We build and sell parts for mountain bicycles. For our 11-speed range we need a right-hand twist shifter with its own lock-on grip, sold as one unit.

1. Volume is 50,000 a year. Works cost is at most 15 euros, inner cable included.
2. Our shop and its suppliers cover the usual bicycle trade: machining, die casting, sheet and tube work, forging, sintering, plastics and rubber moulding, wire forming, heat treatment, plating, painting and catalogue parts.
3. It fits a handlebar of 22.2 mm outside diameter with a bore of 17 mm or more. Everything lies within 215 mm of its outboard end, measured along the bar, with at least 80 mm of fixed grip for the palm.
4. It takes a standard 1.2 mm shift cable with a 4.4 x 4.5 mm head, and 4 mm casing with a 5.7 mm ferrule.
5. The derailleur needs 11 positions, 3.5 mm of cable apart (within 0.1 mm). Its cable tension is 20 to 50 N.
6. The rider covers all gears in at most 135 degrees of twist, slack included, with at most 1.5 N m either way. Each gear is felt through a glove. Several easier gears can be taken in one sweep.
7. A selected gear holds with 100 N on the cable.
8. The rider can trim the cable by at least 3 mm by hand, and the setting stays.
9. The fixed grip doesn't turn on the bar under 5 N m. Whatever projects from the bar survives a sideways knock of 100 N.
10. Mass is at most 160 g, without the cable.
11. It lives outdoors in rain and mud and is hosed down. It must not rust. A dealer changes the cable with ordinary tools and without opening the indexing.
12. The bar's end is closed, as ISO 4210 asks, and the closure stays in under a 70 N pull.

# The design

## What the cable asks of the hand

Ten steps of 3.5 mm make 35 mm of cable. Within 135 degrees (2.356 rad) the winding radius must be at least 35 / 2.356 = 14.9 mm. A drum round the bar is larger than that anyway, so it can be driven directly, without gears.

Bar, tube and bearings take the drum's hub out to 16.8 mm radius, and I wind the cable at 18.6 mm. A click is then 10.8 degrees: 18.6 x 0.1885 = 3.51 mm. Ten clicks and 3 degrees of overtravel make 111 degrees.

The load cases are 50 N for shifting, 100 N for holding, 100 N sideways on the cable adjuster, and 5 N m on the fixed grip.

## Holding 100 N, yet shifting with 1.5 N m

| Option | At the brief's limits | Verdict |
|---|---|---|
| Sprung detent, equal both ways | Even at 14.9 mm radius it must hold 1.49 N m; pulling at 50 N adds 0.75, so 2.2 N m | Too stiff |
| Leaf that props one way and climbs the other | Pulling takes about 1.1 N m | Chosen |

The leaf sits on the spool and props its tip against a notch in a fixed ring. At 100 N of cable it carries 100 x 18.6 / 17.4 = 107 N. It is 0.6 x 4.8 mm and 22.8 mm long, so it buckles at π² x 200,000 x 0.0864 / 22.8² = 330 N. At 0.4 mm thick it would buckle at 97 N.

The notch's straight flank is about 0.33 mm deep in a 1.5 mm ring: 107 / (0.33 x 1.5) = 220 MPa. That would crush a moulded notch, so the ring is a separate piece of hardened steel.

Pulling winds the spool through dogs on the twist grip, and the leaf clicks from notch to notch, several in one sweep if the rider likes. At 50 N, with some 10% lost in the cable's bend, that is 55 x 0.0186 = 1.02 N m, plus an estimated 0.09 N m for the climb.

To release, the grip turns back through up to 8 degrees of free play, less than one click. A finger on it lifts the leaf, the cable turns the spool on, and the leaf drops into the next notch. A coil spring squeezed from 14 to 12 mm returns the grip with 3.8 N/mm x 2 mm = 7.6 N.

## Keeping friction out of the click

The click is a drop of only about 0.07 N m, by estimate. A plain bearing at 13 mm radius with gritty friction of 0.2 would drag with 50 x 0.2 x 0.013 = 0.13 N m and blur it. So the spool runs on balls.

Bought thin-section bearings would do, but I expect a pair to take too much of 15 euros. Pressed, hardened rings with loose 2 mm balls need only press tools, which 50,000 a year pays for.

The cable pulls between two radial rows, 2.95 mm from one and 7.3 mm from the other, so its 100 N puts 71 and 29 N on them. With the cable let right out, the leaf's 107 N pushes the spool the same way and adds 83 N to the second row, which then carries 112 N. A third row takes the push of the hand along the bar. A wave washer takes up the end play. It lies flat after 0.4 mm, while the twist grip has 0.8 mm to the cup, so a hard push doesn't make them rub.

## One unit on the bar

A separate grip with a clamp at each end would need a third clamp. To save its ring and screw, the fixed grip snaps to the shifter, and the two share one clamp at each end.

Both tubes end in barbed tongues that pass a ridge in a catch ring. Three tongues of the grip mesh with six of the housing, so the joint also carries torque. The barbs hold 0.45 mm deep, and once the bar is inside they can bend in by only about 0.2 mm.

The clamps are slit rings over slotted tube ends. Together they are about 7 cm³: 19 g in aluminium or 56 g in steel. Steel would bring the whole to about 181 g, so they are aluminium. The outboard ring's lip also traps the flange of the bar plug.

## The cable's way out and its trim

The cable leaves the drum at a tangent and curves at 12 mm radius through a PTFE liner into an arm that leans 22 degrees outward. A hollow M6 adjuster takes the ferrule. A hairpin spring clicks on four flats of its tail, 0.25 mm of trim each, and holds it over 3.9 mm.

## Pieces, materials and processes

| Piece | Material | Process and what it asks |
|---|---|---|
| Housing | PA66-GF50 | Moulded with slides, thread tapped; cable groove open to one side |
| Cover | PA66-GF50 | Moulded, painted; open toward the grip |
| Spool, catch ring | Acetal | Moulded; slides well, stands the snap |
| Twist core, grip tube | PP-GF30 | Moulded; cheaper than polyamide; creep under the clamp is still to be worked out |
| Both grip rubbers | TPE | Moulded over their cores; ribs key them |
| Bar plug | PP | Moulded, hollow shank |
| Lock rings | Aluminium 6061-T6 | Forged, bored, tapped, slit, anodised; 4 degrees of draft on the lug |
| Adjuster | Aluminium 7075-T6 | Turned from fluted extrusion, flats milled, anodised |
| Index ring, leaf, bearing shells, races | Stainless 420 | Pressed, hardened, tumbled; webs over one thickness |
| Thrust washers, hairpin | Stainless 301 | Stamped; bent |
| Backlash spring | Stainless 304 | Coiled |

Bought: 120 balls, M4 x 20 and M3 x 16 screws with thread lock, cable, liner, and a wave washer made to order.

## Order of assembly

1. Stake the index ring into the housing; fit liner and hairpin.
2. Stake the shells into the spool, add the leaf, and shut a greased ball row into each shell with its race.
3. Slide the spool onto the tube with the leaf held in. Add the third row, washer, wave washer and washer.
4. Put the coil spring into the twist grip, slide that on, and snap on the catch ring.
5. Seat the cable head through its port. Fit cover, adjuster and inboard ring.
6. Fit plug and outboard ring to the fixed grip and snap it on.
7. On a test bar, with 50 N on the cable and the grip pressed the worst way, measure the release torque. Hold back any shifter over 1.5 N m.

## Check against the brief

| Need | Verdict |
|---|---|
| 15 euros | Not costed yet, which quotes must settle before release; pressed bearings, the shared clamps and polypropylene cores serve it |
| 215 mm; palm 80 mm | Met: 193 mm with the adjuster trimmed right out; 93 mm |
| Bar, cable, ferrule | Met: 22.4 mm bore, 16.6 mm plug shank, 1.4 mm cable groove, 6.2 mm port for the head, 5.8 mm socket |
| 11 positions, 3.5 mm | Met as drawn: 3.51 mm, and about 3.56 for the first step, where the wire leaves its head at 18.8 mm radius; errors of notches and drum must fit in the 0.04 left, and are still to be added up |
| 135 degrees | Met: 119 with free play |
| 1.5 N m; felt click | To be tested; about 1.1 N m pulling; the few in a thousand that may miss it on release are found by measuring each one, and held back |
| Hold at 100 N | Leaf has three times the load; whole path to be tested |
| Trim 3 mm | Met: 3.9 mm; whether the hairpin keeps the setting in vibration is to be tested |
| 5 N m on the grip | To be tested; outboard clamp alone estimated at 7 N m with the loosest pieces, before creep; if that leaves under 5, the tube must be polyamide |
| 100 N knock | To be tested; at most 125 MPa estimated in the arm with the adjuster screwed in, and moist PA66-GF50 breaks at about 160 |
| 160 g | Met: about 144 g |
| Rain and mud | To be tested; stainless steel, grease and overlapping rims serve it, but hardened 420 must change grade if it rusts in salt spray, and the adjuster needs anodising |
| Cable change | Met: ring, adjuster and cover come off, the indexing stays shut |
| Plug, 70 N | To be tested; shear at its flange is 70 / (2π x 12.4 x 1) = 0.9 MPa |

Weak spots that I accept, except that arm and leaf stay open:

- **Arm.** I estimate 90 to 125 MPa at its root under the knock. Moist PA6-GF30 breaks at about 110 MPa, which at the upper end leaves no reserve in the wet. So housing and cover are PA66-GF50, which breaks at about 160 MPa when moist: 160 / 125 = 1.28 times the worst estimate. It adds 4 g. So much glass also makes the housing's heat-staked lugs harder to form, so first samples get a knock test and a pull on the index ring. Trimmed out, the adjuster reaches 3.9 mm further: the root has to be worked out for a knock on its end there, and thickened if the reserve is gone.
- **Leaf.** At the end of release its strain is 1.5 x 0.6 x 1.24 / (14.8 x 18.9) = 0.40%, or 800 MPa. It needs a life test; a thinner leaf gives up buckling load.
- **Release torque.** With 50 N on the cable and a thumb pressing the grip the worst way, a few shifters in a thousand may need over 1.5 N m. So each one is measured in that state before packing and held back if it is over, which adds a little to the works cost.
- **Clamp slits.** With the loosest pieces on a thin bar, the 3 mm slits close almost fully.
- **Snap joint.** Off the bar, the fixed grip pulls off with about 35 N.
- **Cable change.** The cover comes off toward the middle of the bar, so the brake lever has to move along.

design.py (build123d, millimetres) builds the pieces and their assembly, and ends with product, the parts list, where each made piece names the folder of its shop programs. Its other words: bodies: what moves as one, the first standing still; joins: how the copies of a body hold; joints: a tree, each at 0 in the pose drawn; holds_by: the pair that keeps a setting, or hand, or load; flexible: thin and springy; stops: copies that meet at the end of a range; springs: their two ends; cables: drawn only; order: each copy with the way it comes from, and how far; show: about six seconds of the product at work; stands: false if it is held, hung or bolted down; set: formed after fitting; comes_out: pulls right out; bends: pressed aside as the other moves; part_of: the larger machine; yearly: how many are made in a year; spec: the ratings, loads, sizes and flows of such a product. Part 1 of 2:

FILE: design.py
"""Twist shifter with lock-on grip, right hand, 11 speeds. The bar axis is z, inboard is up."""
from collections import namedtuple
from functools import cache
from math import copysign, cos, radians, sin, sqrt, tan

from build123d import *


DRAFT = 0.6
SLOPE = tan(radians(DRAFT))
PLAY, GAP, END_GAP = 0.1, 0.3, 0.5  # between moulded pieces that sit together, that pass each other, and that do so along the bar
RUN_GAP = 0.8  # ahead of the twist grip: twice what the wave washer gives before it lies flat on the thrust row
BORE_R = 11.2  # slides on a 22.2 mm handlebar
FINGERS, SLOT_W, LEAD_IN, HOUSING_TONGUES, GRIP_TONGUES = 6, 1.5, 0.3, 6, 3  # slotted tube ends and snap tongues
HOUSING_RELIEF, GRIP_RELIEF, COLLAR_BAND = 0.6, 1.3, 3  # reliefs in the bores, at their deepest; they end short of the slots

# Lock rings
RING_H, RING_EDGE, RING_PARTING, FORGE_DRAFT = 8, 0.8, 2, 4
OUTER_RING = (17.4, 18.6, 15.8)  # radius at the foot, the parting and the top
INNER_RING = (16.8, 18, 15.5)
OUTER_BORE_R, INNER_BORE_R = 13.5, 12.75
OUTER_SEAT_R, INNER_SEAT_R = OUTER_BORE_R - PLAY / 2, INNER_BORE_R - PLAY / 2  # tube ends in the rings
LUG_W, LUG_L, LUG_R, LUG_Y, SLIT_W, SCREW_Z = 24, 10.5, 2.5, 20.5, 3, 4  # clamp lug at the back
Screw = namedtuple("Screw", "d length x y hole recess")  # x, y: its seat, as close to the bore as its hole allows
INNER_SCREW = Screw(4, 20, 11.5, 15.7, 4.5, 7.5)  # M4, tightened to 3 N m
OUTER_SCREW = Screw(3, 16, 8, 16, 3.4, 6)  # M3, sunk clear of the hand and tightened to 1 N m
LIP_R, LIP_H, PLUG_FLANGE, PLUG_FLANGE_R = 12.4, 1, 1, 13  # the outboard ring's lip keeps the bar plug
PLUG_R, PLUG_L, PLUG_WALL = 8.3, 8, 1.2  # enters handlebar bores from 17 mm

# Fixed grip, from the floor
GRIP_TOP, GRIP_EDGE, TUBE_END = 101, 0.5, LIP_H + PLUG_FLANGE
GRIP_PROFILE = ((15.7, RING_H), (15.6, 45), (17.3, GRIP_TOP))
GRIP_TUBE_R, SLOT_SEAL = 13.7, 1  # radius at its top; its slots end short of the rubber, so that no melt runs in
KEY_W, KEY_LOW, KEY_HIGH = 2, (13.6, RING_H + 4), (14.5, GRIP_TOP - 4)  # ribs that key the rubber
RIBS, GROOVE_DEPTH, GROOVE_ANGLE, RIB_BEND_Z, RIB_END_Z, RIB_SWEEP = 36, 0.6, 87, 68, 97.5, 32
SIPE_ROWS, SIPE_Z, SIPE_STEP, SIPE_L, SIPE_LEAN, SIPE_DEPTH, SIPE_ANGLE = 10, 14, 6.5, 5, 27, 0.5, 106

# Snap joint, from the top of the fixed grip
TONGUE_R, TONGUE_L, TONGUE_ANGLE, BARB_R, BARB_L, BARB_LAND = 12.3, 9, 28, 12.8, 2.5, 0.4
RIDGE_LOW, RIDGE_HIGH, CATCH_H, CATCH_R, CATCH_FLANGE, CATCH_FLANGE_R = 6.5, 8.5, 16, 14.3, 2, 15.2
GRIP_BACK, HOUSING_BACK, SNAP_PLAY = 45, 60, 0.2  # the barbs' backs slope: off the bar the fixed grip pulls off, then the catch ring

# Twist grip: all heights from here on are from its rim
HEAD_Z, GRIP_GAP = 151.5, 1
JOINT_Z = GRIP_TOP - HEAD_Z
TWIST_END = JOINT_Z + GRIP_GAP
GRIP_CATCH, HOUSING_CATCH = GRIP_TOP + RIDGE_HIGH + SNAP_PLAY, JOINT_Z + RIDGE_LOW  # where the barbs begin, on each tube
HOUSING_ROOT = HOUSING_CATCH + TONGUE_L
TWIST_RIM_R, TWIST_RIM_EDGE, TWIST_RIM_ARC, TWIST_END_R = 27.5, 0.7, 14, 17.4
FLARE = ((27, -6), (23.1, -11), (20.9, -16.5), (20.1, -23), (18.9, -33), (17.8, -42), (TWIST_END_R, TWIST_END + GRIP_EDGE))
WEDGES, FRONT = 6, -90
HOLLOW = (  # height, left and right edge in degrees from the front, radius at the edges and at the floor
    (-4.6, -2, 55, 28.6, 28.2), (-7, -3, 53, 26.2, 24.6), (-11, -6, 49, 23.1, 20.7), (-16, -10, 42, 21, 18.6),
    (-21, -13, 35, 20.3, 18), (-27, -7, 25, 19.7, 17.7), (-33, 0, 15, 18.9, 17.6), (-38, 5, 10, 18.5, 18.4))
HOLLOW_SECTION = (  # share of the width, and of the rise from the floor
    (-0.05, 1.35), (0, 1), (0.13, 0.25), (0.5, 0), (0.84, 0.25), (1, 1), (1.05, 1.35))
WEDGE_GROOVES = (  # degrees and height where each starts, degrees where it ends at the wedge's foot
    (-22, -22.5, 4), (-27.5, -26, -5), (-33, -29.5, -14), (-38.5, -32.5, -23), (-43.5, -35.5, -32), (-47, -39.5, -41))
WEDGE_FOOT = -45

# Cover and arm
COVER_Z, COVER_R, COVER_LEAN, COVER_WALL = 0.3, 25.4, 14, 1.1
CROWN_BEVEL, CROWN_SHIFT, CROWN_Z, CROWN_TILT = ((34.5, 0), (16.5, 20)), 2.5, 16.4, 4
RING_Z, ROOF_Z, ROOF_R, CEILING_Z, EAVES_Z = 13.2, 12.2, 19.3, 10.6, 9.6
CORED, CORED_Z, CROWN_WALL = (-140, 25), 15.6, 1.5  # the crown is cored out between these angles
KEY_ROOM, LUG_ROOM_Y = 12, 11.2  # beside the clamp lug, for the hex key
ARM_END, ARM_LEAN, ARM_RISE, ARM_HALF = (39.1, 22.1), 22, 34, 6.1
ARM_FOOT_X, ARM_UNDER, ARM_ELBOW_R, ARM_W, ARM_EDGE_R, ARM_BLEND, ARM_SKIN = 28.4, 30, 7, 13, 4.5, 3, 2
FACET_X, FACET_ANGLE, FACET_LEAN = 41, 10, 2  # a facet on each side narrows the arm's tip toward the knob

# Cable and indexing: 10 clicks of 3.5 mm, for an 11-speed mountain derailleur
CLICKS, CLICK, OVERTRAVEL, FREE_PLAY = 10, 10.8, 3, 8
TRAVEL = CLICKS * CLICK + OVERTRAVEL
WIND_R, CABLE_Z, CABLE_D = 18.6, 3.5, 1.2
LINER_D, LINER_BORE, LINER_PRESS, FLARE_D, FLARE_L = 2.1, 1.5, 0.05, 3, 1
LINER_X, LINER_END = 16, 14  # the liner ends with its groove, short of the adjuster's tail
TRACK_R, TRACK_WALL, WEB_T, PORT_X, PORT_L, PORT_Z, PORT_H = 12, 1.4, 1.8, -10, 18, 4.1, 6.2
NIPPLE_D, NIPPLE_L, NIPPLE_R, NIPPLE_A = 4.4, 4.5, 18.8, 270  # standard shift cable head
CLIP_R, CLIP_W, CLIP_T, CLIP_BARB, CLIP_NOSE = 17.75, 2.1, 1, 0.45, 2
INDEX_Z, INDEX_T, INDEX_R, TOOTH_R, ROOT_R = -2.3, 1.5, 23.8, 0.4, 0.25
PLAIN_R, PLAIN = 22.1, (136, 368)  # between these angles the index ring has no notches, and is narrower
PRELOAD, CATCH_DEPTH, NOTCH_RELIEF, HOOK = 0.35, 0.6, 0.35, 5  # the flank is hooked by 5 degrees, so that the load draws the leaf in
INDEX_TABS, TAB_W, TAB_L, TAB_R = (170, 290, 20), 4, 2.5, 24.8  # unevenly spaced, so that the ring fits one way
STAKES, STAKE_ANGLE, STAKE_W = (80, 140, 230, 335), 10, 0.8  # lugs of the cup's rim that are heat-staked over the ring
RIM_Z, RIM_R, CUP_R, CUP_WALL = -3, 24.9, 22.4, 1.5
HUB_R, SPOOL_R, LUGS_R, PLATE_Z, PLATE_T, DRUM_Z, GROOVE_W = 16.8, 20.85, 20.45, -0.5, 1.7, 7, 1.4
DRUM, STOP_LUG, STOP_RIB = (275, 390), (216, 232), 7  # degrees
DOGS, DOG_ANGLE, LUG_ANGLE, DECK_Z = (164, 344), 16, 12, -6
LEAF_T, LEAF_W, LEAF_TIP, LEAF_TAIL, LEAF_BEND, LEAF_FOOT = 0.6, 4.8, 13.3, 9.5, 0.9, 2.7
LEAF_A, LEAF_R, LEAF_Z = 90, HUB_R + GAP, PLATE_Z - PLAY - LEAF_W
FULCRUM_Y, FULCRUM_R, KEEPER_Y, CRADLE = -3.5, 6, -7.6, (-42, -15)  # along the leaf; the cradle in degrees from where it passes the hub
FINGER_R, FINGER_NOSE, FINGER_A, FINGER_TOP = 24.5, 5, 21, INDEX_Z - RUN_GAP  # at the end of the free play it lifts the tip 0.55 clear
COIL_D, COIL_WIRE, COIL_TURNS, COIL_FREE, COIL_L, COIL_R = 3.6, 0.6, 11, 14, 12, 18.8
COIL_Z, COIL_ENDS, COIL_WALL = DECK_Z + PLAY + COIL_D / 2, (5 - COIL_L, 5), 2
BLADE_R, BLADE_L, BLADE_Z, BLADE_LEAD, BLADE_SLOT = (18.85, 20.05), 4.5, -6.5, 0.8, (275, 303)  # the spool's blade that presses the coil

# Twist core
CORE_END, CORE_RIM, CORE_R, DECK_R = JOINT_Z + CATCH_FLANGE + 0.4, RIM_Z - RUN_GAP, 25.2, 22.4
CORE_OUTSIDE = ((15.8, CORE_END), (16.25, -12.5), (18.2, -9.9), (22.8, -7.6), (CORE_R, -4.8), (CORE_R, CORE_RIM))
CORE_BORE_R, CORE_KEY_R, CORE_KEY_ANGLE, CORE_KEY_Z, CORE_KEY_L = 14.7, 17, 7, -10.5, 12
JOURNAL_R, JOURNAL_L = 12.85, 3  # this collar runs on the housing's tube, above its tongues

# Bearings
RACE_R, RACE_T, RACE_H, RACE_BEND = 13.05, 0.35, 3, 0.7
BEAD_R, BEAD_H, BEAD_RAMP = RACE_R - 0.09, 2, 2  # a low bead on the drafted tube centres the lower race, which slides on it
BALL_D, BALLS, TRACK_PLAY = 2, 40, 0.03
BALL_R = RACE_R + RACE_T + TRACK_PLAY + BALL_D / 2
SHELL_T, SHELL_H, SHELL_BEND, SHELL_HOLE_R, SHELL_PRESS, SHELL_LIP = 0.35, 4.2, 0.9, 13.6, 0.04, 0.7
SEAT_RIBS, SEAT_RIB_ANGLE, SEAT_RIB_R = 8, 5, 13.6  # ribs on which shells, race and washer seat
SHELL_R = BALL_R + BALL_D / 2 + TRACK_PLAY + SHELL_T
WASHER_T, WASHER_R, WASHER_HOLE_R, WAVE_T, WAVE_H, WAVES = 0.3, 15.1, 13.25, 0.3, 0.7, 3
UPPER_SHELL_Z, LOWER_SHELL_Z = 5.1, -2.45
HUB_TOP, HUB_FOOT = UPPER_SHELL_Z + SHELL_H + SHELL_LIP, LOWER_SHELL_Z - SHELL_H - SHELL_LIP - GAP
SHOULDER_Z = UPPER_SHELL_Z + SHELL_T + BALL_D + RACE_T
SPACER_Z = LOWER_SHELL_Z - SHELL_T - BALL_D - RACE_T
THRUST_Z = SPACER_Z - BALL_D - WASHER_T
WAVE_Z = THRUST_Z - WAVE_H
SEAT_Z = WAVE_Z - WASHER_T
ROWS = (SHOULDER_Z - RACE_T - BALL_D / 2, SPACER_Z + RACE_T + BALL_D / 2, SPACER_Z - BALL_D / 2)

# Barrel adjuster: heights along its axis, from the end of the arm
KNOB = ((5.9, 0), (7.6, 2.4), (7.6, 8.5), (7.1, 11.6), (5.6, 14.3))
COLLAR_R, KNOB_L = 3.9, 15.3
FLUTES, FLUTE_R, FLUTE_FLOOR, FLUTE_A = 6, 5, 6.1, 16
STEM_D, STEM_PITCH, STEM_L, THREAD_L, STEM_BORE, ADJUST_TURNS = 6, 1, 13.5, 8.3, 2.4, 8  # M6, tapped in the arm
RELIEF_W, TAIL_D, TAIL_FLATS, STEM_CHAMFER = 1.5, 4.7, 4.1, 0.4  # relief and square tail lie under the thread's root
FERRULE_D, FERRULE_L = 5.8, 8  # takes the 5.7 mm ferrule of 4 mm shift casing
BOSS_HALF, CHANNEL_L = 5.2, STEM_L + END_GAP
DETENT_Z, DETENT_WIRE, DETENT_LEG, DETENT_TIP, DETENT_SLOT = -9.2, 0.8, 5.5, 2.2, 1.1  # hairpin spring
DETENT_R = (TAIL_FLATS + DETENT_WIRE) / 2

ARM = Location((ARM_END[0], -WIND_R, ARM_END[1]), (0, ARM_LEAN, 0))
ARM_PLANE = Plane.XZ.offset(WIND_R)
LEAF = Location((0, 0, LEAF_Z), LEAF_A) * Pos(LEAF_R, 0)
NIPPLE = Rot(0, 0, NIPPLE_A) * Location((NIPPLE_R, 0, CABLE_Z), (-90, 0, 0))


def polar(r, angle, z=0):
    return Vector(r * cos(radians(angle)), r * sin(radians(angle)), z)


def turned(*points):
    """A solid of revolution about z, from (radius, height) corners."""
    with BuildPart() as body:
        with BuildSketch(Plane.XZ):
            Polygon(*points, align=None)
        revolve(axis=Axis.Z)
    return body.part


def sleeve(inner, outer, low, high):
    return turned((inner, low), (outer, low), (outer, high), (inner, high))


def post(outline, z, height, taper=DRAFT):
    """An outline drawn up or down from its root at z, narrowing by the draft."""
    with BuildPart() as body:
        extrude(Pos(0, 0, z) * outline.face(), amount=height, dir=(0, 0, 1))
        if taper:
            draft(body.faces().filter_by(Plane.XY, reverse=True), Plane.XY.offset(z), copysign(taper, height))
    return body.part


def sector(inner, outer, start, end, z, height, taper=DRAFT):
    """Part of a ring between two angles, as a post."""
    with BuildSketch() as outline:
        with BuildLine():
            a = CenterArc((0, 0), inner, start, end - start)
            b = CenterArc((0, 0), outer, start, end - start)
            Line(a @ 0, b @ 0)
            Line(a @ 1, b @ 1)
        make_face()
    return post(outline, z, height, taper)


def pattern(shape, count, start=0):
    return [shape.rotate(Axis.Z, start + 360 * k / count) for k in range(count)]


def seat_ribs(inner, outer, z, height):
    return pattern(sector(inner, outer, -SEAT_RIB_ANGLE / 2, SEAT_RIB_ANGLE / 2, z, height), SEAT_RIBS)


def barbed_end(root, catch, back, *shoulder):
    """A tube's end with a barb all round, before it is divided into tongues."""
    way = copysign(1, catch - root)
    crest, tip = catch + way * (BARB_R - TONGUE_R) / tan(radians(back)), catch + way * BARB_L
    return turned((BORE_R, root), (TONGUE_R, root), *shoulder, (TONGUE_R, catch), (BARB_R, crest), (BARB_R, crest + way * BARB_LAND),
                  (TONGUE_R - PLAY, tip), (BORE_R + (TONGUE_L + BARB_L) * SLOPE, tip))


def grip_barbs():
    return barbed_end(GRIP_TOP, GRIP_CATCH, GRIP_BACK)


def housing_barbs():
    """A shoulder faces the barb: the catch ring's ridge lies between them, so it can't be pushed inboard."""
    stop = JOINT_Z + RIDGE_HIGH + SNAP_PLAY
    return barbed_end(HOUSING_ROOT, HOUSING_CATCH, HOUSING_BACK, (TONGUE_R, stop + BARB_L), (BARB_R, stop + 1), (BARB_R, stop),
                      (TONGUE_R, stop))


def clamp_slots(end, root):
    """The slots of a tube's clamped end."""
    with BuildSketch() as slot, Locations((TONGUE_R, 0)):
        Rectangle(4, SLOT_W)
    return pattern(post(slot, end, root - end), FINGERS)


def finish_tube(body, end, collar, root, catch, relief, tongues, start):
    """Bores a tube. Its slotted end bears on the bar all round; beyond that, lands run on into the snap tongues,
    which mesh with those of the other tube and which the bar keeps from bending in."""
    way = copysign(1, catch - root)
    tip, gap = catch + way * BARB_L, (TONGUE_ANGLE / 2, 360 / tongues - TONGUE_ANGLE / 2)
    with BuildPart() as tube:
        add(body)
        add(turned((0, root), (BORE_R, root), (BORE_R, collar), (BORE_R + abs(end - collar) * SLOPE, end), (0, end)), mode=Mode.SUBTRACT)
        for radius, z in ((BORE_R + relief, collar + way * COLLAR_BAND), (BARB_R + 1, root)):
            add(pattern(sector(BORE_R - 2, radius, *gap, tip, z - tip), tongues, start), mode=Mode.SUBTRACT)
        add(clamp_slots(end, collar), mode=Mode.SUBTRACT)
    return tube.part


def vee(depth, angle):
    """Corners of a V-cut's section, from its point to just clear of the surface at x = 0."""
    half = (depth + GAP) * tan(radians(angle / 2))
    return (-depth, 0), (GAP, -half), (GAP, half)


def groove(stations):
    """A V-groove along z through (radius, degrees, height) stations on a surface; it runs out at both ends."""
    with BuildPart() as cut:
        for k, (r, angle, z) in enumerate(stations):
            lift = GROOVE_DEPTH + 0.05 if k in (0, len(stations) - 1) else 0
            with BuildSketch(Plane(polar(r + lift, angle, z), polar(1, angle), (0, 0, 1))):
                Polygon(*vee(GROOVE_DEPTH, GROOVE_ANGLE), align=None)
        loft()
    return cut.part


def ring_forging(radii):
    foot, widest, top = radii
    with BuildPart() as ring:
        add(turned((0, 0), (foot, 0), (widest, RING_PARTING), (top, RING_H), (0, RING_H)))
        fillet(ring.edges().filter_by(GeomType.CIRCLE), RING_EDGE)
        with BuildPart() as lug:
            with BuildSketch(Plane.XY.offset(RING_PARTING)) as outline, Locations((0, LUG_Y - LUG_L / 2)):
                RectangleRounded(LUG_W, LUG_L, LUG_R)
            extrude(outline.sketch, RING_H - RING_PARTING, taper=FORGE_DRAFT)
            extrude(outline.sketch, -RING_PARTING, taper=FORGE_DRAFT)
            fillet(lug.edges().group_by(Axis.Z)[0] + lug.edges().group_by(Axis.Z)[-1], RING_EDGE - 0.1)
    return ring.part


def lock_ring(radii, bore, lip, screw):
    with BuildPart() as ring:
        add(ring_forging(radii))
        add(sleeve(0, bore, lip, RING_H), mode=Mode.SUBTRACT)
        add(sleeve(0, LIP_R, 0, RING_H), mode=Mode.SUBTRACT)
        with Locations((0, screw.y, SCREW_Z)):
            Box(SLIT_W, LUG_Y, 2 * RING_H, mode=Mode.SUBTRACT)
        for x, d, length in ((screw.x, screw.recess, LUG_W), (0, screw.hole, LUG_W), (0, screw.d, -LUG_W)):
            with BuildSketch(Plane.YZ.offset(x)), Locations((screw.y, SCREW_Z)):
                Circle(d / 2)
            extrude(amount=length, mode=Mode.SUBTRACT)
    return ring.part


def make_outboard_ring():
    return lock_ring(OUTER_RING, OUTER_BORE_R, LIP_H, OUTER_SCREW)


def make_inboard_ring():
    return lock_ring(INNER_RING, INNER_BORE_R, 0, INNER_SCREW)


def make_bar_plug():
    face, hollow = LIP_R - 0.25, PLUG_R - PLUG_WALL
    return turned((0, 0.2), (face - 0.05, 0.2), (face, LIP_H), (PLUG_FLANGE_R, LIP_H), (PLUG_FLANGE_R, TUBE_END), (PLUG_R, TUBE_END),
                  (PLUG_R - LEAD_IN, PLUG_L), (hollow, PLUG_L), (hollow - 0.15, PLUG_WALL + 0.3), (0, PLUG_WALL + 0.3))


@cache
def grip_core():
    """The grip tube's outside, on which the rubber is moulded: a taper with key ribs."""
    foot = GRIP_TUBE_R - (GRIP_TOP - RING_H) * SLOPE
    with BuildPart() as core:
        add(turned((0, RING_H), (foot, RING_H), (GRIP_TUBE_R, GRIP_TOP), (0, GRIP_TOP)))
        with BuildSketch(Plane.XZ):
            Polygon(KEY_LOW, KEY_HIGH, *[(-r, z) for r, z in (KEY_HIGH, KEY_LOW)], align=None)
        extrude(amount=KEY_W / 2, both=True)
    return core.part


def grip_seat():
    """The grip tube's end in the outboard ring."""
    return turned((0, TUBE_END), (OUTER_SEAT_R - LEAD_IN, TUBE_END), (OUTER_SEAT_R, TUBE_END + 2 * LEAD_IN), (OUTER_SEAT_R, RING_H),
                  (0, RING_H))


def make_grip_tube():
    body = grip_core() + grip_seat() + grip_barbs()
    return finish_tube(body, TUBE_END, RING_H - SLOT_SEAL, GRIP_TOP, GRIP_CATCH, GRIP_RELIEF, GRIP_TONGUES, 0)


def radius_at(outline, z):
    return outline.intersect(Plane.XY.offset(z))[0].X

def make_grip_rubber():
    outline, low, high = Edge.make_three_point_arc(*[(r, 0, z) for r, z in GRIP_PROFILE]), RING_H + 1, RIB_END_Z
    stations = [(radius_at(outline, z), -RIB_SWEEP * (max(z - RIB_BEND_Z, 0) / (high - RIB_BEND_Z)) ** 2, z)
                for z in (low + (high - low) * k / 12 for k in range(13))]
    grooves = pattern(groove(stations), RIBS)  # straight under the palm, sweeping round near the twist grip
    with BuildPart() as sipe:
        with BuildSketch():
            Polygon(*vee(SIPE_DEPTH, SIPE_ANGLE), align=None)
        extrude(amount=SIPE_L / 2, both=True)
    sipes = []
    for row in range(SIPE_ROWS):  # each row crosses every third rib
        z = SIPE_Z + row * SIPE_STEP
        place = Location((radius_at(outline, z), 0, z), (-SIPE_LEAN, 0, 0))
        sipes += pattern(place * sipe.part, RIBS // 3, (row + 0.5) * 360 / RIBS)
    with BuildPart() as rubber:
        with BuildSketch(Plane.XZ):
            with BuildLine():
                ThreePointArc(*GRIP_PROFILE)
                Polyline(GRIP_PROFILE[-1], (0, GRIP_TOP), (0, RING_H), GRIP_PROFILE[0])
            make_face()
        revolve(axis=Axis.Z)
        fillet(rubber.edges().sort_by(Axis.Z)[-1], GRIP_EDGE)
        add(grip_core(), mode=Mode.SUBTRACT)
        add(grooves + sipes, mode=Mode.SUBTRACT)
    return rubber.part

def make_catch_ring():  # only its flange shows, in the gap between the grips
    inside, ridge = BARB_R + PLAY, TONGUE_R + PLAY / 2
    back = [(r, RIDGE_LOW - (r - TONGUE_R) / tan(radians(HOUSING_BACK))) for r in (ridge, inside)]
    with BuildPart() as ring:
        add(turned((inside + RIDGE_LOW * SLOPE, 0), (CATCH_FLANGE_R, 0), (CATCH_FLANGE_R, CATCH_FLANGE), (CATCH_R, CATCH_FLANGE),
                   (CATCH_R - (CATCH_H - CATCH_FLANGE) * SLOPE, CATCH_H), (inside + (CATCH_H - RIDGE_HIGH) * SLOPE, CATCH_H),
                   (inside, RIDGE_HIGH), (ridge, RIDGE_HIGH), *back))
    return ring.part


@cache
def twist_body():
    """The twist core's outside, on which the rubber is moulded, with a key rib under each ridge."""
    with BuildPart() as body:
        add(turned((0, CORE_END), *CORE_OUTSIDE, (0, CORE_RIM)))
        key = sector(CORE_BORE_R + 1, CORE_KEY_R, -CORE_KEY_ANGLE / 2, CORE_KEY_ANGLE / 2, CORE_KEY_Z, -CORE_KEY_L)
        add(pattern(key, WEDGES, FRONT + WEDGE_GROOVES[0][0]))
    return body.part


def make_twist_core():
    thrust, pilot = JOINT_Z + CATCH_H, HUB_R + PLAY
    ledge = thrust + JOURNAL_L
    with BuildPart() as core:
        add(twist_body())
        add(turned((0, CORE_END), (CATCH_R + GAP, CORE_END), (CATCH_R + GAP / 2, thrust), (JOURNAL_R, thrust), (JOURNAL_R, ledge),
                   (CORE_BORE_R, ledge), (CORE_BORE_R + GAP, SEAT_Z), (pilot, SEAT_Z), (pilot, DECK_Z), (DECK_R, DECK_Z),
                   (DECK_R + PLAY, CORE_RIM), (0, CORE_RIM)), mode=Mode.SUBTRACT)
        add(seat_ribs(SEAT_RIB_R, CORE_BORE_R + 2 * GAP, ledge, SEAT_Z - ledge))
        for angle in DOGS:
            add(sector(HUB_R + GAP, LUGS_R, angle, angle + DOG_ANGLE, DECK_Z, PLATE_Z - RUN_GAP - DECK_Z))
        with BuildPart():  # the release finger and the backlash spring's pocket grow from the wall and pass under the index ring
            with BuildSketch(Plane.XY.offset(DECK_Z)):
                with Locations(polar(FINGER_R, LEAF_A + FINGER_A)):
                    Circle(FINGER_NOSE)
                with Locations((sum(COIL_ENDS) / 2 + GAP / 2, -COIL_R)):  # the pocket holds the coil squeezed, 0.3 short of its fitted load
                    Rectangle(COIL_L + GAP + 2 * COIL_WALL, 3 * COIL_D)
                    with Locations((0, COIL_D / 2)):
                        Rectangle(COIL_L + GAP, 2 * COIL_D + GAP, mode=Mode.SUBTRACT)
            extrude(amount=FINGER_TOP - DECK_Z)
            add(sleeve(HUB_R + GAP, DECK_R + GAP, DECK_Z, 0), mode=Mode.INTERSECT)
        add(sector(BLADE_R[0] - GAP, BLADE_R[1] + GAP, *BLADE_SLOT, FINGER_TOP, BLADE_Z - RUN_GAP - FINGER_TOP), mode=Mode.SUBTRACT)
    return core.part


def make_twist_rubber():  # the pebbled grain of the hollows is etched in the mould and not drawn
    flare = Edge.make_spline([(r, 0, z) for r, z in FLARE])
    with BuildPart() as hollow:
        for z, left, right, edge, floor in HOLLOW:
            points = [polar(floor + (edge - floor) * rise + 0.2 * (rise > 1), FRONT + left + (right - left) * along)
                      for along, rise in HOLLOW_SECTION]
            with BuildSketch(Plane.XY.offset(z)):
                with BuildLine():
                    add(Edge.make_spline(points, parameters=[along for along, _ in HOLLOW_SECTION]))
                    Polyline(points[-1], polar(edge + 14, FRONT + (left + right) / 2), points[0])
                make_face()
        loft()
    grooves = []
    for start, top, end in WEDGE_GROOVES:
        stations = [(FRONT + start + (end - start) * k / 4, top + (WEDGE_FOOT - top) * k / 4) for k in range(5)]
        grooves += pattern(groove([(radius_at(flare, z), angle, z) for angle, z in stations]), WEDGES)
    mouth, top = CATCH_FLANGE_R + 2 * GAP, COVER_Z - RUN_GAP
    rim = (TWIST_RIM_R, top - TWIST_RIM_EDGE)
    with BuildPart() as rubber:
        with BuildSketch(Plane.XZ):
            with BuildLine():
                Spline(*FLARE)
                Polyline(FLARE[-1], (TWIST_END_R - GRIP_EDGE, TWIST_END), (mouth, TWIST_END), (mouth - PLAY, CORE_END), (0, CORE_END),
                         (0, CORE_RIM), (COVER_R - PLAY, CORE_RIM), (COVER_R, top), (TWIST_RIM_R - TWIST_RIM_EDGE, top), rim)
                RadiusArc(rim, FLARE[0], TWIST_RIM_ARC)
            make_face()
        revolve(axis=Axis.Z)
        add(twist_body(), mode=Mode.SUBTRACT)
        add(pattern(hollow.part, WEDGES), mode=Mode.SUBTRACT)
        add(grooves, mode=Mode.SUBTRACT)
    return rubber.part


def cone_r(z, inset=0):
    """Radius of the cover's skirt at a height, or of a wall inside it."""
    return COVER_R - inset - (z - COVER_Z) * tan(radians(COVER_LEAN))


def arm_corners(top=0, under=0, end=0):
    """The arm's side view, moved in from its top, its underside and its end: heel, tip, tip, elbow, foot."""
    def meet(p, a, q, b):
        return Axis(p, polar(1, a)).intersect(Axis(q, polar(1, b)))
    tip, across, low = Vector(ARM_END), polar(ARM_HALF, -ARM_LEAN), Vector(0, -4)
    lines = [(low, 0), (tip - across + polar(top, ARM_RISE - 90), ARM_RISE), (tip - polar(end, 90 - ARM_LEAN), -ARM_LEAN),
             (tip + across - polar(under, -ARM_LEAN), 90 - ARM_LEAN),
             (Vector(ARM_FOOT_X, COVER_Z) + polar(under, ARM_UNDER + 90), ARM_UNDER)]
    return [meet(*a, *b) for a, b in zip(lines, lines[1:] + lines[:1])]


def arm_slab(width, top=0, under=0, end=0):
    with BuildPart() as slab:
        with BuildSketch(ARM_PLANE) as side:
            corners = arm_corners(top, under, end)
            Polygon(*corners, align=None)
            fillet(side.vertices().sort_by_distance(corners[3])[0], ARM_ELBOW_R - under)
        extrude(amount=width / 2, both=True)
    return slab.part


@cache
def arm_body(inset=0):
    """The arm with its rounded edges, or the room inside it."""
    half = ARM_W / 2 - inset
    with BuildPart() as arm:
        add(arm_slab(2 * ARM_W, top=inset, end=inset))
        with BuildSketch(Plane.YZ), Locations((-WIND_R, 0)):
            Polygon(*[(side * (half - z * SLOPE), z) for side, z in ((1, -5), (1, 30), (-1, 30), (-1, -5))], align=None)
        extrude(amount=60, both=True, mode=Mode.INTERSECT)
        sides = (arm.faces().sort_by(Axis.Y)[0].edges(), arm.faces().sort_by(Axis.Y)[-1].edges())
        upper = [max(edges, key=lambda e: (e.center().Z > 0) * e.length) for edges in sides]
        lower = [e for edges in sides for e in edges if e.center().X > ARM_FOOT_X - 3 and e.center().Z < ARM_END[1] - 4]
        fillet(upper, ARM_EDGE_R - inset)
        if not inset:
            fillet(lower, ARM_SKIN - 2 * PLAY)
        for side in (-1, 1):
            facing = polar(1, side * (90 - FACET_ANGLE), tan(radians(FACET_LEAN)))
            split(bisect_by=Plane((FACET_X, side * half - WIND_R, 0), z_dir=facing), keep=Keep.BOTTOM)
    return arm.part


def arm_skin(play=0):
    """The band along the arm's underside that belongs to the housing."""
    band = arm_slab(ARM_W + 2 * PLAY, under=-ARM_SKIN, end=COVER_WALL + PLAY - 2 * play)
    return band - arm_slab(2 * ARM_W, top=-ARM_SKIN, under=ARM_SKIN + play, end=-ARM_SKIN)


def cable_line(start, end):
    """The cable's way in its own plane, from x = start round to a point so far under the end of the arm."""
    corner = (ARM_END[0] - (ARM_END[1] - CABLE_Z) * tan(radians(ARM_LEAN)), CABLE_Z)
    with BuildLine(mode=Mode.PRIVATE) as line:
        FilletPolyline((start, CABLE_Z), corner, Vector(ARM_END) - polar(end, 90 - ARM_LEAN), radius=TRACK_R)
    return line.wire()


def cable_track(width, back):
    """A band along the cable, from the cup round to the adjuster, and from a depth behind the cable to the front."""
    with BuildPart() as track:
        with BuildSketch(ARM_PLANE.offset(-back)):
            trace(cable_line(7, STEM_L - 2), line_width=width)
        extrude(amount=ARM_W + back, dir=(0, -1, 0))
    return track.part


def front_openings():
    """The liner's groove with a notch for its flare, the port over the cable's head and clip, and the room for the adjuster's tail."""
    notch = FLARE_D + PLAY
    with BuildPart() as openings:
        add(cable_track(LINER_D - LINER_PRESS, LINER_D / 2))
        with Locations((LINER_X + FLARE_L / 2, notch / 2 - WIND_R, CABLE_Z)):
            Box(FLARE_L + PLAY, ARM_W, notch, align=(Align.CENTER, Align.MAX, Align.CENTER))
        with BuildSketch(Plane.XZ.offset(WIND_R - 3)), Locations((PORT_X, PORT_Z)):
            RectangleRounded(PORT_L, PORT_H, 1)
        extrude(amount=16, taper=-DRAFT)
        with BuildSketch(Plane(ARM).offset(-CHANNEL_L)):
            SlotCenterPoint((0, -ARM_W / 2), (0, 0), STEM_D + GAP)
        extrude(amount=CHANNEL_L + DETENT_Z + DETENT_SLOT / 2)
    return openings.part


def cup_middle():
    """What lies inside the middle of the cup's wall."""
    inset = COVER_WALL + CUP_WALL / 2
    eaves, roof = EAVES_Z - 0.6, (CEILING_Z + ROOF_Z) / 2
    return turned((0, DECK_Z), (cone_r(0, inset), DECK_Z), (cone_r(0, inset), 0), (cone_r(eaves, inset), eaves),
                  (ROOF_R - 0.5, roof), (0, roof))


def crown():
    """What bounds the cover's top: the skirt is bevelled off centre and rises toward the arm."""
    with BuildPart() as top:
        add(Pos(CROWN_SHIFT, 0) * turned((0, 0), *CROWN_BEVEL, (0, CROWN_BEVEL[1][1])))
        split(bisect_by=Plane(Location((0, 0, CROWN_Z), (0, -CROWN_TILT, 0))), keep=Keep.BOTTOM)
    return top.part


def crown_core(grow=0):
    """The groove that takes the thickness out of the cover's crown."""
    inset, low, high = COVER_WALL + PLAY - grow, EAVES_Z - 0.4, CORED_Z + grow
    with BuildPart() as cored:
        with BuildSketch(Plane.XZ.rotated((0, 0, CORED[0] - 3 * grow))):
            Polygon((ROOF_R - PLAY - grow, low), (cone_r(low, inset), low), (cone_r(high, inset), high), (ROOF_R - grow, high), align=None)
        revolve(axis=Axis.Z, revolution_arc=CORED[1] - CORED[0] + 6 * grow)
        add(Pos(0, 0, grow - CROWN_WALL) * crown(), mode=Mode.INTERSECT)
    return cored.part


def make_cover():
    top, hole = CROWN_BEVEL[1][1], INNER_SEAT_R + 0.25
    with BuildPart() as cover:
        add(turned((0, -10), (cone_r(-10), -10), (cone_r(25), 25), (0, 25)).rotate(Axis.Z, 90))
        add(arm_body())
        fillet(cover.edges(Select.NEW), ARM_BLEND)
        add(turned((0, 5), (cone_r(5, -GAP), 5), (cone_r(26, -GAP), 26), (0, 26)) - crown(), mode=Mode.SUBTRACT)
        split(bisect_by=Plane.XY.offset(COVER_Z + GAP / 2))
        add(turned((0, COVER_Z), (cone_r(COVER_Z, COVER_WALL), COVER_Z), (cone_r(EAVES_Z, COVER_WALL), EAVES_Z), (ROOF_R, ROOF_Z),
                   (hole, ROOF_Z), (hole, RING_Z), (INNER_RING[0] + GAP, RING_Z), (INNER_RING[1] + GAP, RING_Z + RING_PARTING),
                   (INNER_RING[1] + GAP + PLAY, top), (0, top)), mode=Mode.SUBTRACT)
        add([arm_body(COVER_WALL), arm_skin(PLAY / 2), crown_core()], mode=Mode.SUBTRACT)
        with BuildSketch(Plane.XY.offset(RING_Z)), Locations((KEY_ROOM / 2, LUG_ROOM_Y)):  # room for the clamp lug and its key
            RectangleRounded(LUG_W + KEY_ROOM + 1, LUG_Y, 1, align=(Align.CENTER, Align.MIN))
        extrude(amount=RING_H, taper=-2, mode=Mode.SUBTRACT)
        with BuildSketch(Plane.XY.offset(ARM_END[1])), Locations((ARM_END[0] - 0.2, -WIND_R)):  # the adjuster's stem passes here
            SlotOverall(STEM_D + 1.3, STEM_D + 0.4)
        extrude(amount=4, both=True, mode=Mode.SUBTRACT)
    return cover.part


def housing_moulding():
    outer, top, seat, eaves = COVER_WALL + PLAY, RING_Z + RING_H, INDEX_Z + INDEX_T, EAVES_Z - 0.8
    with BuildPart() as housing:
        with BuildPart():  # arm: web, cable track, floor, boss and skin
            add(arm_slab(WEB_T, under=1, end=3))
            add(cable_track(LINER_D + 2 * TRACK_WALL, LINER_D / 2 + CUP_WALL))
            with Locations((ARM_W, -WIND_R, COVER_Z)):
                Box(2 * ARM_W, ARM_W, 2 * CUP_WALL)
            with Locations(ARM * Pos(0, BOSS_HALF)):
                Box(2 * BOSS_HALF, ARM_W, CHANNEL_L + CUP_WALL, align=(Align.CENTER, Align.MAX, Align.MAX))
            add(arm_body(outer), mode=Mode.INTERSECT)
            add(arm_body() & arm_skin())
            split(bisect_by=Plane.XY.offset(COVER_Z))
            add(cup_middle(), mode=Mode.SUBTRACT)
        tube = ((0, HOUSING_ROOT), *[(RACE_R - PLAY / 2 + (z - SHOULDER_Z) * SLOPE, z) for z in (HOUSING_ROOT, CEILING_Z)])
        inside = ((ROOF_R - 0.7, CEILING_Z), (cone_r(eaves, outer + CUP_WALL), eaves), (CUP_R, seat), (INDEX_R, seat), (INDEX_R, RIM_Z))
        outside = ((RIM_R - 0.05, RIM_Z), (RIM_R, COVER_Z), (cone_r(COVER_Z, outer), COVER_Z),
                   (cone_r(EAVES_Z - PLAY, outer), EAVES_Z - PLAY), (ROOF_R - PLAY, ROOF_Z))
        collar = ((INNER_SEAT_R, ROOF_Z), (INNER_SEAT_R, top - 2 * LEAD_IN), (INNER_SEAT_R - LEAD_IN, top))
        add([turned(*tube, *inside, *outside, *collar, (0, top)), housing_barbs()])
        add(seat_ribs(RACE_R - END_GAP, WASHER_R - PLAY, CEILING_Z, SHOULDER_Z - CEILING_Z))
        bead = SPACER_Z + RACE_H - BEAD_H  # it has a lead-in, and a ramp behind it over which the mould strips
        add(turned((0, SPACER_Z), (BEAD_R - LEAD_IN, SPACER_Z), (BEAD_R, bead), (BEAD_R, bead + BEAD_H),
                   (BEAD_R - PLAY, bead + BEAD_H + BEAD_RAMP), (0, bead + BEAD_H + BEAD_RAMP)))
        with BuildPart():  # end stops: two ribs, braced by a wall between them
            first, last, reach = DRUM[1] - 360, STOP_LUG[0] - TRAVEL, (CEILING_Z + END_GAP, PLATE_Z + PLATE_T - CEILING_Z)
            inner = HUB_R + GAP + PLAY
            add([sector(inner, CUP_R + 0.6, start, start + STOP_RIB, *reach) for start in (first, last - STOP_RIB)])
            add(sector(inner, inner + CUP_WALL - GAP, first + 1, last - 1, *reach))
            add(cup_middle(), mode=Mode.INTERSECT)
        for angle in INDEX_TABS:
            with Locations(Location((0, 0, RIM_Z), angle) * Pos(TAB_R, 0)):
                Box(TAB_L + 1, TAB_W + GAP, 2 * (seat - RIM_Z), mode=Mode.SUBTRACT)
        add([front_openings(), ARM * sleeve(0, STEM_D / 2, DETENT_Z, 0)], mode=Mode.SUBTRACT)
        with BuildSketch(Plane(ARM).offset(DETENT_Z)):  # slots for the detent spring
            with Locations((DETENT_TIP + 0.4, 0)):
                Rectangle(ARM_W + 2, ARM_W - 1, align=(Align.MAX, Align.CENTER))
            Rectangle(2 * (DETENT_LEG + DETENT_R - DETENT_WIRE + 2 * PLAY), TAIL_FLATS - 2 * PLAY, mode=Mode.SUBTRACT)
        extrude(amount=DETENT_SLOT / 2, both=True, mode=Mode.SUBTRACT)
    return finish_tube(housing.part, top, ROOF_Z, HOUSING_ROOT, HOUSING_CATCH, HOUSING_RELIEF, HOUSING_TONGUES, 180 / HOUSING_TONGUES)

def make_housing():  # only the underside of its arm shows
    with BuildPart() as housing:
        add(housing_moulding())
        for angle in STAKES:
            add(sector(INDEX_R - STAKE_W, INDEX_R + PLAY, angle - STAKE_ANGLE / 2, angle + STAKE_ANGLE / 2, RIM_Z, INDEX_Z - RIM_Z, 0))
        with BuildPart():  # the web is staked up behind the detent spring, which so stays in when cover and adjuster are off
            with Locations(ARM * Pos(-DETENT_LEG - DETENT_R - DETENT_WIRE / 2, 0, DETENT_Z + GAP)):
                Box(DETENT_SLOT, WEB_T, DETENT_SLOT, align=(Align.MAX, Align.CENTER, Align.MAX))
            add(arm_body(COVER_WALL + PLAY), mode=Mode.INTERSECT)
    return housing.part


def make_index_ring():
    # Each notch has a flank for the leaf's tip, and a shoulder on which the leaf's side presses and climbs to the next land
    seat, flank = Vector(LEAF_R + LEAF_T - PRELOAD, LEAF_TIP + 0.02), Vector(1, tan(radians(HOOK)))
    crest, root = seat - flank * CATCH_DEPTH, seat + flank * NOTCH_RELIEF
    shoulder = Vector(seat.X, sqrt(crest.length ** 2 - seat.X ** 2))
    with BuildPart() as ring:
        with BuildSketch():
            Circle(INDEX_R - 0.03)
            for angle in INDEX_TABS:
                with Locations(Location((0, 0), angle) * Pos(TAB_R - TAB_L / 2, 0)):
                    RectangleRounded(TAB_L, TAB_W, INDEX_T / 2)
            with BuildSketch(mode=Mode.SUBTRACT) as opening:
                with Locations(Rot(0, 0, FRONT)):
                    Circle(crest.length)
                add(sector(HUB_R, PLAIN_R, *PLAIN, 0, 1, 0).faces().sort_by(Axis.Z)[0])
                with PolarLocations(0, CLICKS + 1, LEAF_A, -(CLICKS + 1) * CLICK):
                    Polygon(shoulder, root, crest, (0, 0), align=None)
                fillet([v for v in opening.vertices() if Vector(v).length < crest.length + PLAY], TOOTH_R)
                fillet([v for v in opening.vertices() if Vector(v).length > PLAIN_R - PLAY], ROOT_R)
        extrude(amount=INDEX_T)
    return ring.part

def make_index_spring():  # a leaf that props in line on its folded foot; it lies along y and springs toward +x
    # It is drawn straight, with its tip in the ring by the preload; once fitted it is bent by that much
    heel = LEAF_T - LEAF_TAIL
    with BuildPart() as leaf:
        with BuildSketch() as section:
            Polygon((LEAF_T, -LEAF_TAIL), (LEAF_T, LEAF_TIP), (0, LEAF_TIP), (0, heel), (-LEAF_FOOT, heel), (-LEAF_FOOT, -LEAF_TAIL),
                    align=None)
            fillet(section.vertices().sort_by_distance((LEAF_T, -LEAF_TAIL))[0], LEAF_BEND + LEAF_T)
            fillet(section.vertices().sort_by_distance((0, heel))[0], LEAF_BEND)
        extrude(amount=LEAF_W)
    return leaf.part


def spool_moulding():
    plate, drop = PLATE_Z + PLATE_T, DECK_Z + RUN_GAP - PLATE_Z
    seat, lug, flat = SHELL_R - SHELL_PRESS, (HUB_R - 2 * GAP, LUGS_R), NIPPLE_R - NIPPLE_D / 2 - PLAY / 2
    with BuildPart() as spool:
        outside = ((HUB_R - 0.07, HUB_FOOT), (HUB_R, PLATE_Z), (SPOOL_R, PLATE_Z), (SPOOL_R, plate), (HUB_R, plate), (HUB_R - 0.1, HUB_TOP))
        inside = ((seat, HUB_TOP), (seat, UPPER_SHELL_Z + 1), (seat - 0.15, LOWER_SHELL_Z), (seat, LOWER_SHELL_Z - 1), (seat, HUB_FOOT))
        add(turned(*outside, *inside))
        add(seat_ribs(SEAT_RIB_R, seat + GAP, LOWER_SHELL_Z, UPPER_SHELL_Z - LOWER_SHELL_Z))
        with BuildPart():  # the drum follows the cup's wall so closely that a slack cable can't leave its groove
            add([sector(lug[0], SPOOL_R - PLAY / 2, *angles, plate, DRUM_Z - plate) for angles in (DRUM, STOP_LUG)])
            inset = COVER_WALL + PLAY + CUP_WALL + 2 * GAP + PLAY
            add(turned((0, 0), (cone_r(0, inset + END_GAP), 0), (cone_r(DRUM_Z, inset), DRUM_Z), (0, DRUM_Z)), mode=Mode.INTERSECT)
        add(sector(WIND_R - CABLE_D / 2, SPOOL_R + 1, DRUM[0] - 1, DRUM[1] + 1, CABLE_Z - GROOVE_W / 2, GROOVE_W, 0), mode=Mode.SUBTRACT)
        with BuildSketch(Plane.XY.offset(plate).rotated((0, 0, NIPPLE_A))), Locations((flat, NIPPLE_L / 2)):  # seat of the cable head
            Rectangle(NIPPLE_D + 1, 2 * NIPPLE_L, align=(Align.MIN, Align.MAX))
        extrude(amount=HUB_TOP, mode=Mode.SUBTRACT)
        with BuildSketch(Plane.YZ.rotated((0, 0, NIPPLE_A)).offset(CLIP_R)), Locations((-NIPPLE_L / 2, CABLE_Z + NIPPLE_D / 2)):
            Polygon((NIPPLE_L + 0.5, PLAY), (NIPPLE_L + 0.5, PLAY + CLIP_T), (-CLIP_NOSE, PLAY + CLIP_T), (-CLIP_NOSE, 2 * PLAY),
                    (-CLIP_BARB - BARB_LAND, -CLIP_BARB), (-CLIP_BARB - PLAY, -CLIP_BARB), (0, PLAY), align=None)
        extrude(amount=CLIP_W)  # a clip hooks behind the head; its back slopes, so that the wire can push the head out
        for angle in DOGS:  # a lug each side of each dog, with the free play between them
            for start in (angle - LUG_ANGLE + 0.15, angle + DOG_ANGLE + FREE_PLAY - 0.15):
                add(sector(*lug, start, start + LUG_ANGLE, PLATE_Z, drop))
        with BuildPart():  # the blade's lead-in lifts the backlash spring off its pocket's end; a rib roofs the pocket
            roof, face = COIL_Z + COIL_D / 2 + RUN_GAP, COIL_ENDS[1]
            with BuildSketch(Plane.XZ):
                Polygon((-face, PLATE_Z), (-face, roof), (face, roof), (face, BLADE_Z + BLADE_LEAD), (face + BLADE_LEAD, BLADE_Z),
                        (face + BLADE_L, BLADE_Z), (face + BLADE_L + PLAY, PLATE_Z), align=None)
            extrude(amount=SPOOL_R)
            add(sector(*BLADE_R, FRONT - 45, FRONT + 45, PLATE_Z, HUB_FOOT), mode=Mode.INTERSECT)
        with BuildPart():  # cradle: the leaf's foot stands on its end, and a keeper holds the tail down; beyond that it stands clear
            add(sector(lug[0], SPOOL_R - PLAY / 2, LEAF_A + CRADLE[0], LEAF_A + CRADLE[1], PLATE_Z, drop))
            with BuildSketch(Plane(LEAF)) as room:
                Polygon((-LEAF_W, -LEAF_TAIL), (LEAF_T, -LEAF_TAIL), (LEAF_T, KEEPER_Y), (2 * LEAF_T, 0), (-LEAF_W, 0), align=None)
                fillet(room.vertices().sort_by_distance((LEAF_T, -LEAF_TAIL))[0], LEAF_BEND + LEAF_T)
            extrude(amount=2 * LEAF_W, both=True, mode=Mode.SUBTRACT)
        with BuildPart():  # the leaf bends over this broad rib
            with BuildSketch(Plane(LEAF).offset(PLATE_Z - LEAF_Z)), Locations((-FULCRUM_R, FULCRUM_Y)):
                Circle(FULCRUM_R)
            extrude(amount=drop)
            add(sleeve(0, lug[0], DECK_Z, 0), mode=Mode.SUBTRACT)
    return spool.part


def make_spool():  # both ends of the hub are heat-staked over the shells' rims
    with BuildPart() as spool:
        add(spool_moulding())
        for z in (UPPER_SHELL_Z + SHELL_H, LOWER_SHELL_Z - SHELL_H - SHELL_LIP):
            add(sleeve(SHELL_R - SHELL_T, SHELL_R + PLAY, z, z + SHELL_LIP))
    return spool.part


def drawn_ring(wall, edge, height, thickness, bend):
    """A ring of sheet: a wall at one radius, and a flat that runs in or out from its foot to an edge."""
    track = wall + copysign(thickness, edge - wall)
    with BuildPart() as ring:
        with BuildSketch(Plane.XZ) as section:
            Polygon((edge, 0), (wall, 0), (wall, height), (track, height), (track, thickness), (edge, thickness), align=None)
            fillet(section.vertices().sort_by_distance((wall, 0))[0], bend + thickness)
            fillet(section.vertices().sort_by_distance((track, thickness))[0], bend)
        revolve(axis=Axis.Z)
    return ring.part


def make_bearing_shell():
    return drawn_ring(SHELL_R, SHELL_HOLE_R, SHELL_H, SHELL_T, SHELL_BEND)


def make_inner_race():  # it slides on the tube and shuts its ball row into the shell
    return drawn_ring(RACE_R, WASHER_R, RACE_H, RACE_T, RACE_BEND)


def make_thrust_washer():
    return sleeve(WASHER_HOLE_R, WASHER_R, 0, WASHER_T)


def make_wave_washer():  # at its working height
    wave = (WAVE_H - WAVE_T) / 2
    rims = [Edge.make_spline([polar(r, a, wave + wave * cos(radians(WAVES * a))) for a in range(0, 360, 10)], periodic=True)
            for r in (WASHER_HOLE_R + PLAY, WASHER_R)]
    with BuildPart() as washer:
        extrude(Face.make_surface_from_curves(*rims), amount=WAVE_T, dir=(0, 0, 1))
    return washer.part


def make_ball():
    with BuildPart() as ball:
        Sphere(BALL_D / 2)
    return ball.part


def make_backlash_spring():
    return sleeve(COIL_D / 2 - COIL_WIRE, COIL_D / 2, 0, COIL_L)


def make_cable_head():  # cast on the end of the wire
    with BuildPart() as head:
        Cylinder(NIPPLE_D / 2, NIPPLE_L)
        chamfer(head.edges().filter_by(GeomType.CIRCLE), 0.1)
    return head.part


def make_cable_liner():  # as it lies in its groove
    with BuildPart() as liner:
        with BuildSketch(Plane.YZ.offset(LINER_X + FLARE_L)), Locations((-WIND_R, CABLE_Z)):
            Circle(LINER_D / 2)
            Circle(LINER_BORE / 2, mode=Mode.SUBTRACT)
        line = cable_line(LINER_X + FLARE_L, 0)
        sweep(path=ARM_PLANE * line.trim(0, 1 - LINER_END / line.length))
        mouth = (FLARE_D - LINER_D + LINER_BORE) / 2
        add(Location((LINER_X, -WIND_R, CABLE_Z), (0, 90, 0))
            * turned((mouth, 0), (FLARE_D / 2, 0), (LINER_D / 2, FLARE_L), (LINER_BORE / 2, FLARE_L)))
    return liner.part


def make_adjuster():
    top, stem, tail = KNOB_L, STEM_D / 2, TAIL_D / 2
    with BuildPart() as adjuster:
        with BuildSketch(Plane.XZ):
            with BuildLine():
                ThreePointArc(*KNOB[2:])
                Polyline(KNOB[-1], (COLLAR_R + 0.5, KNOB[-1][1]), (COLLAR_R, top), (FERRULE_D / 2, top), (FERRULE_D / 2, top - FERRULE_L),
                         (STEM_BORE / 2, top - FERRULE_L), (STEM_BORE / 2, -STEM_L), (tail - STEM_CHAMFER, -STEM_L),
                         (tail, STEM_CHAMFER - STEM_L), (tail, -THREAD_L), (stem - STEM_CHAMFER, -THREAD_L),
                         (stem, STEM_CHAMFER - THREAD_L), (stem, -RELIEF_W), (tail, -RELIEF_W), (tail, 0), *KNOB[:3])
            make_face()
        revolve(axis=Axis.Z)
        with BuildSketch(), PolarLocations(FLUTE_FLOOR + FLUTE_R, FLUTES, FLUTE_A):
            Circle(FLUTE_R)
        extrude(amount=top, mode=Mode.SUBTRACT)
        with BuildSketch(Plane.XY.offset(-THREAD_L)):  # flats on which the detent clicks four times a turn
            Circle(STEM_D)
            Rectangle(TAIL_FLATS, TAIL_FLATS, mode=Mode.SUBTRACT)
        extrude(amount=-STEM_L, mode=Mode.SUBTRACT)
    return adjuster.part


def make_detent_spring():  # as fitted, with its legs spread by the flats
    with BuildPart() as spring:
        with BuildLine() as path:
            Line((DETENT_TIP, DETENT_R), (-DETENT_LEG, DETENT_R))
            CenterArc((-DETENT_LEG, 0), DETENT_R, 90, 180)
            Line((-DETENT_LEG, -DETENT_R), (DETENT_TIP, -DETENT_R))
        with BuildSketch(Plane.YZ.offset(DETENT_TIP)), Locations((DETENT_R, 0)):
            Circle(DETENT_WIRE / 2)
        sweep(path=path.wire())
    return spring.part


def cap_screw(screw, head, key):  # ISO 4762
    r, edge = screw.d / 2, screw.d / 10
    with BuildPart() as body:
        add(turned((0, -screw.length), (r - edge, -screw.length), (r, edge - screw.length), (r, 0), (head / 2, 0),
                   (head / 2, screw.d - edge), (head / 2 - edge, screw.d), (0, screw.d)))
        with BuildSketch(Plane.XY.offset(screw.d)):
            RegularPolygon(key / 2, 6, major_radius=False)
        extrude(amount=-0.55 * screw.d, mode=Mode.SUBTRACT)
    return body.part


def make_clamp_screw():
    return cap_screw(INNER_SCREW, 7, 3)


def make_grip_screw():
    return cap_screw(OUTER_SCREW, 5.5, 2.5)


if __name__ == "__main__":
    head, along_x = Pos(0, 0, HEAD_Z), (0, 90, 0)
    shell, race, washer, ball = make_bearing_shell(), make_inner_race(), make_thrust_washer(), make_ball()
    assembly = Compound(children=[
        head * make_housing(),  # Housing-1
        head * make_cover(),  # Cover-1
        head * Pos(0, 0, RING_Z) * make_inboard_ring(),  # Inboard ring-1
        head * Location((INNER_SCREW.x, INNER_SCREW.y, RING_Z + SCREW_Z), along_x) * make_clamp_screw(),  # Clamp screw, thread lock-1
        head * Pos(0, 0, INDEX_Z) * make_index_ring(),  # Index ring-1
        head * make_spool(),  # Spool-1
        head * LEAF * make_index_spring(),  # Index spring-1
        head * NIPPLE * make_cable_head(),  # Cable head-1
        head * make_cable_liner(),  # Cable liner-1
        head * Pos(0, 0, UPPER_SHELL_Z) * shell,  # Bearing shell-1
        head * Location((0, 0, LOWER_SHELL_Z), (180, 0, 0)) * shell,  # Bearing shell-2
        head * Location((0, 0, SHOULDER_Z), (180, 0, 0)) * race,  # Inner race-1
        head * Pos(0, 0, SPACER_Z) * race,  # Inner race-2
        *[head * Pos(polar(BALL_R, 360 * k / BALLS, z)) * ball for z in ROWS for k in range(BALLS)],  # Ball
        *[head * Pos(0, 0, z) * washer for z in (THRUST_Z, SEAT_Z)],  # Thrust washer
        head * Pos(0, 0, WAVE_Z) * make_wave_washer(),  # Wave washer-1
        head * Location((COIL_ENDS[0], -COIL_R, COIL_Z), along_x) * make_backlash_spring(),  # Backlash spring-1
        head * make_twist_core(),  # Twist core-1
        head * make_twist_rubber(),  # Twist rubber-1
        head * ARM * make_adjuster(),  # Adjuster-1
        head * ARM * Pos(0, 0, DETENT_Z) * make_detent_spring(),  # Detent spring-1
        Pos(0, 0, GRIP_TOP) * make_catch_ring(),  # Catch ring-1
        Location() * make_grip_tube(),  # Grip tube-1
        Location() * make_grip_rubber(),  # Grip rubber-1
        Location() * make_bar_plug(),  # Bar plug-1
        Location() * make_outboard_ring(),  # Outboard ring-1
        Location((OUTER_SCREW.x, OUTER_SCREW.y, SCREW_Z), along_x) * make_grip_screw(),  # Grip screw, thread lock-1
    ])
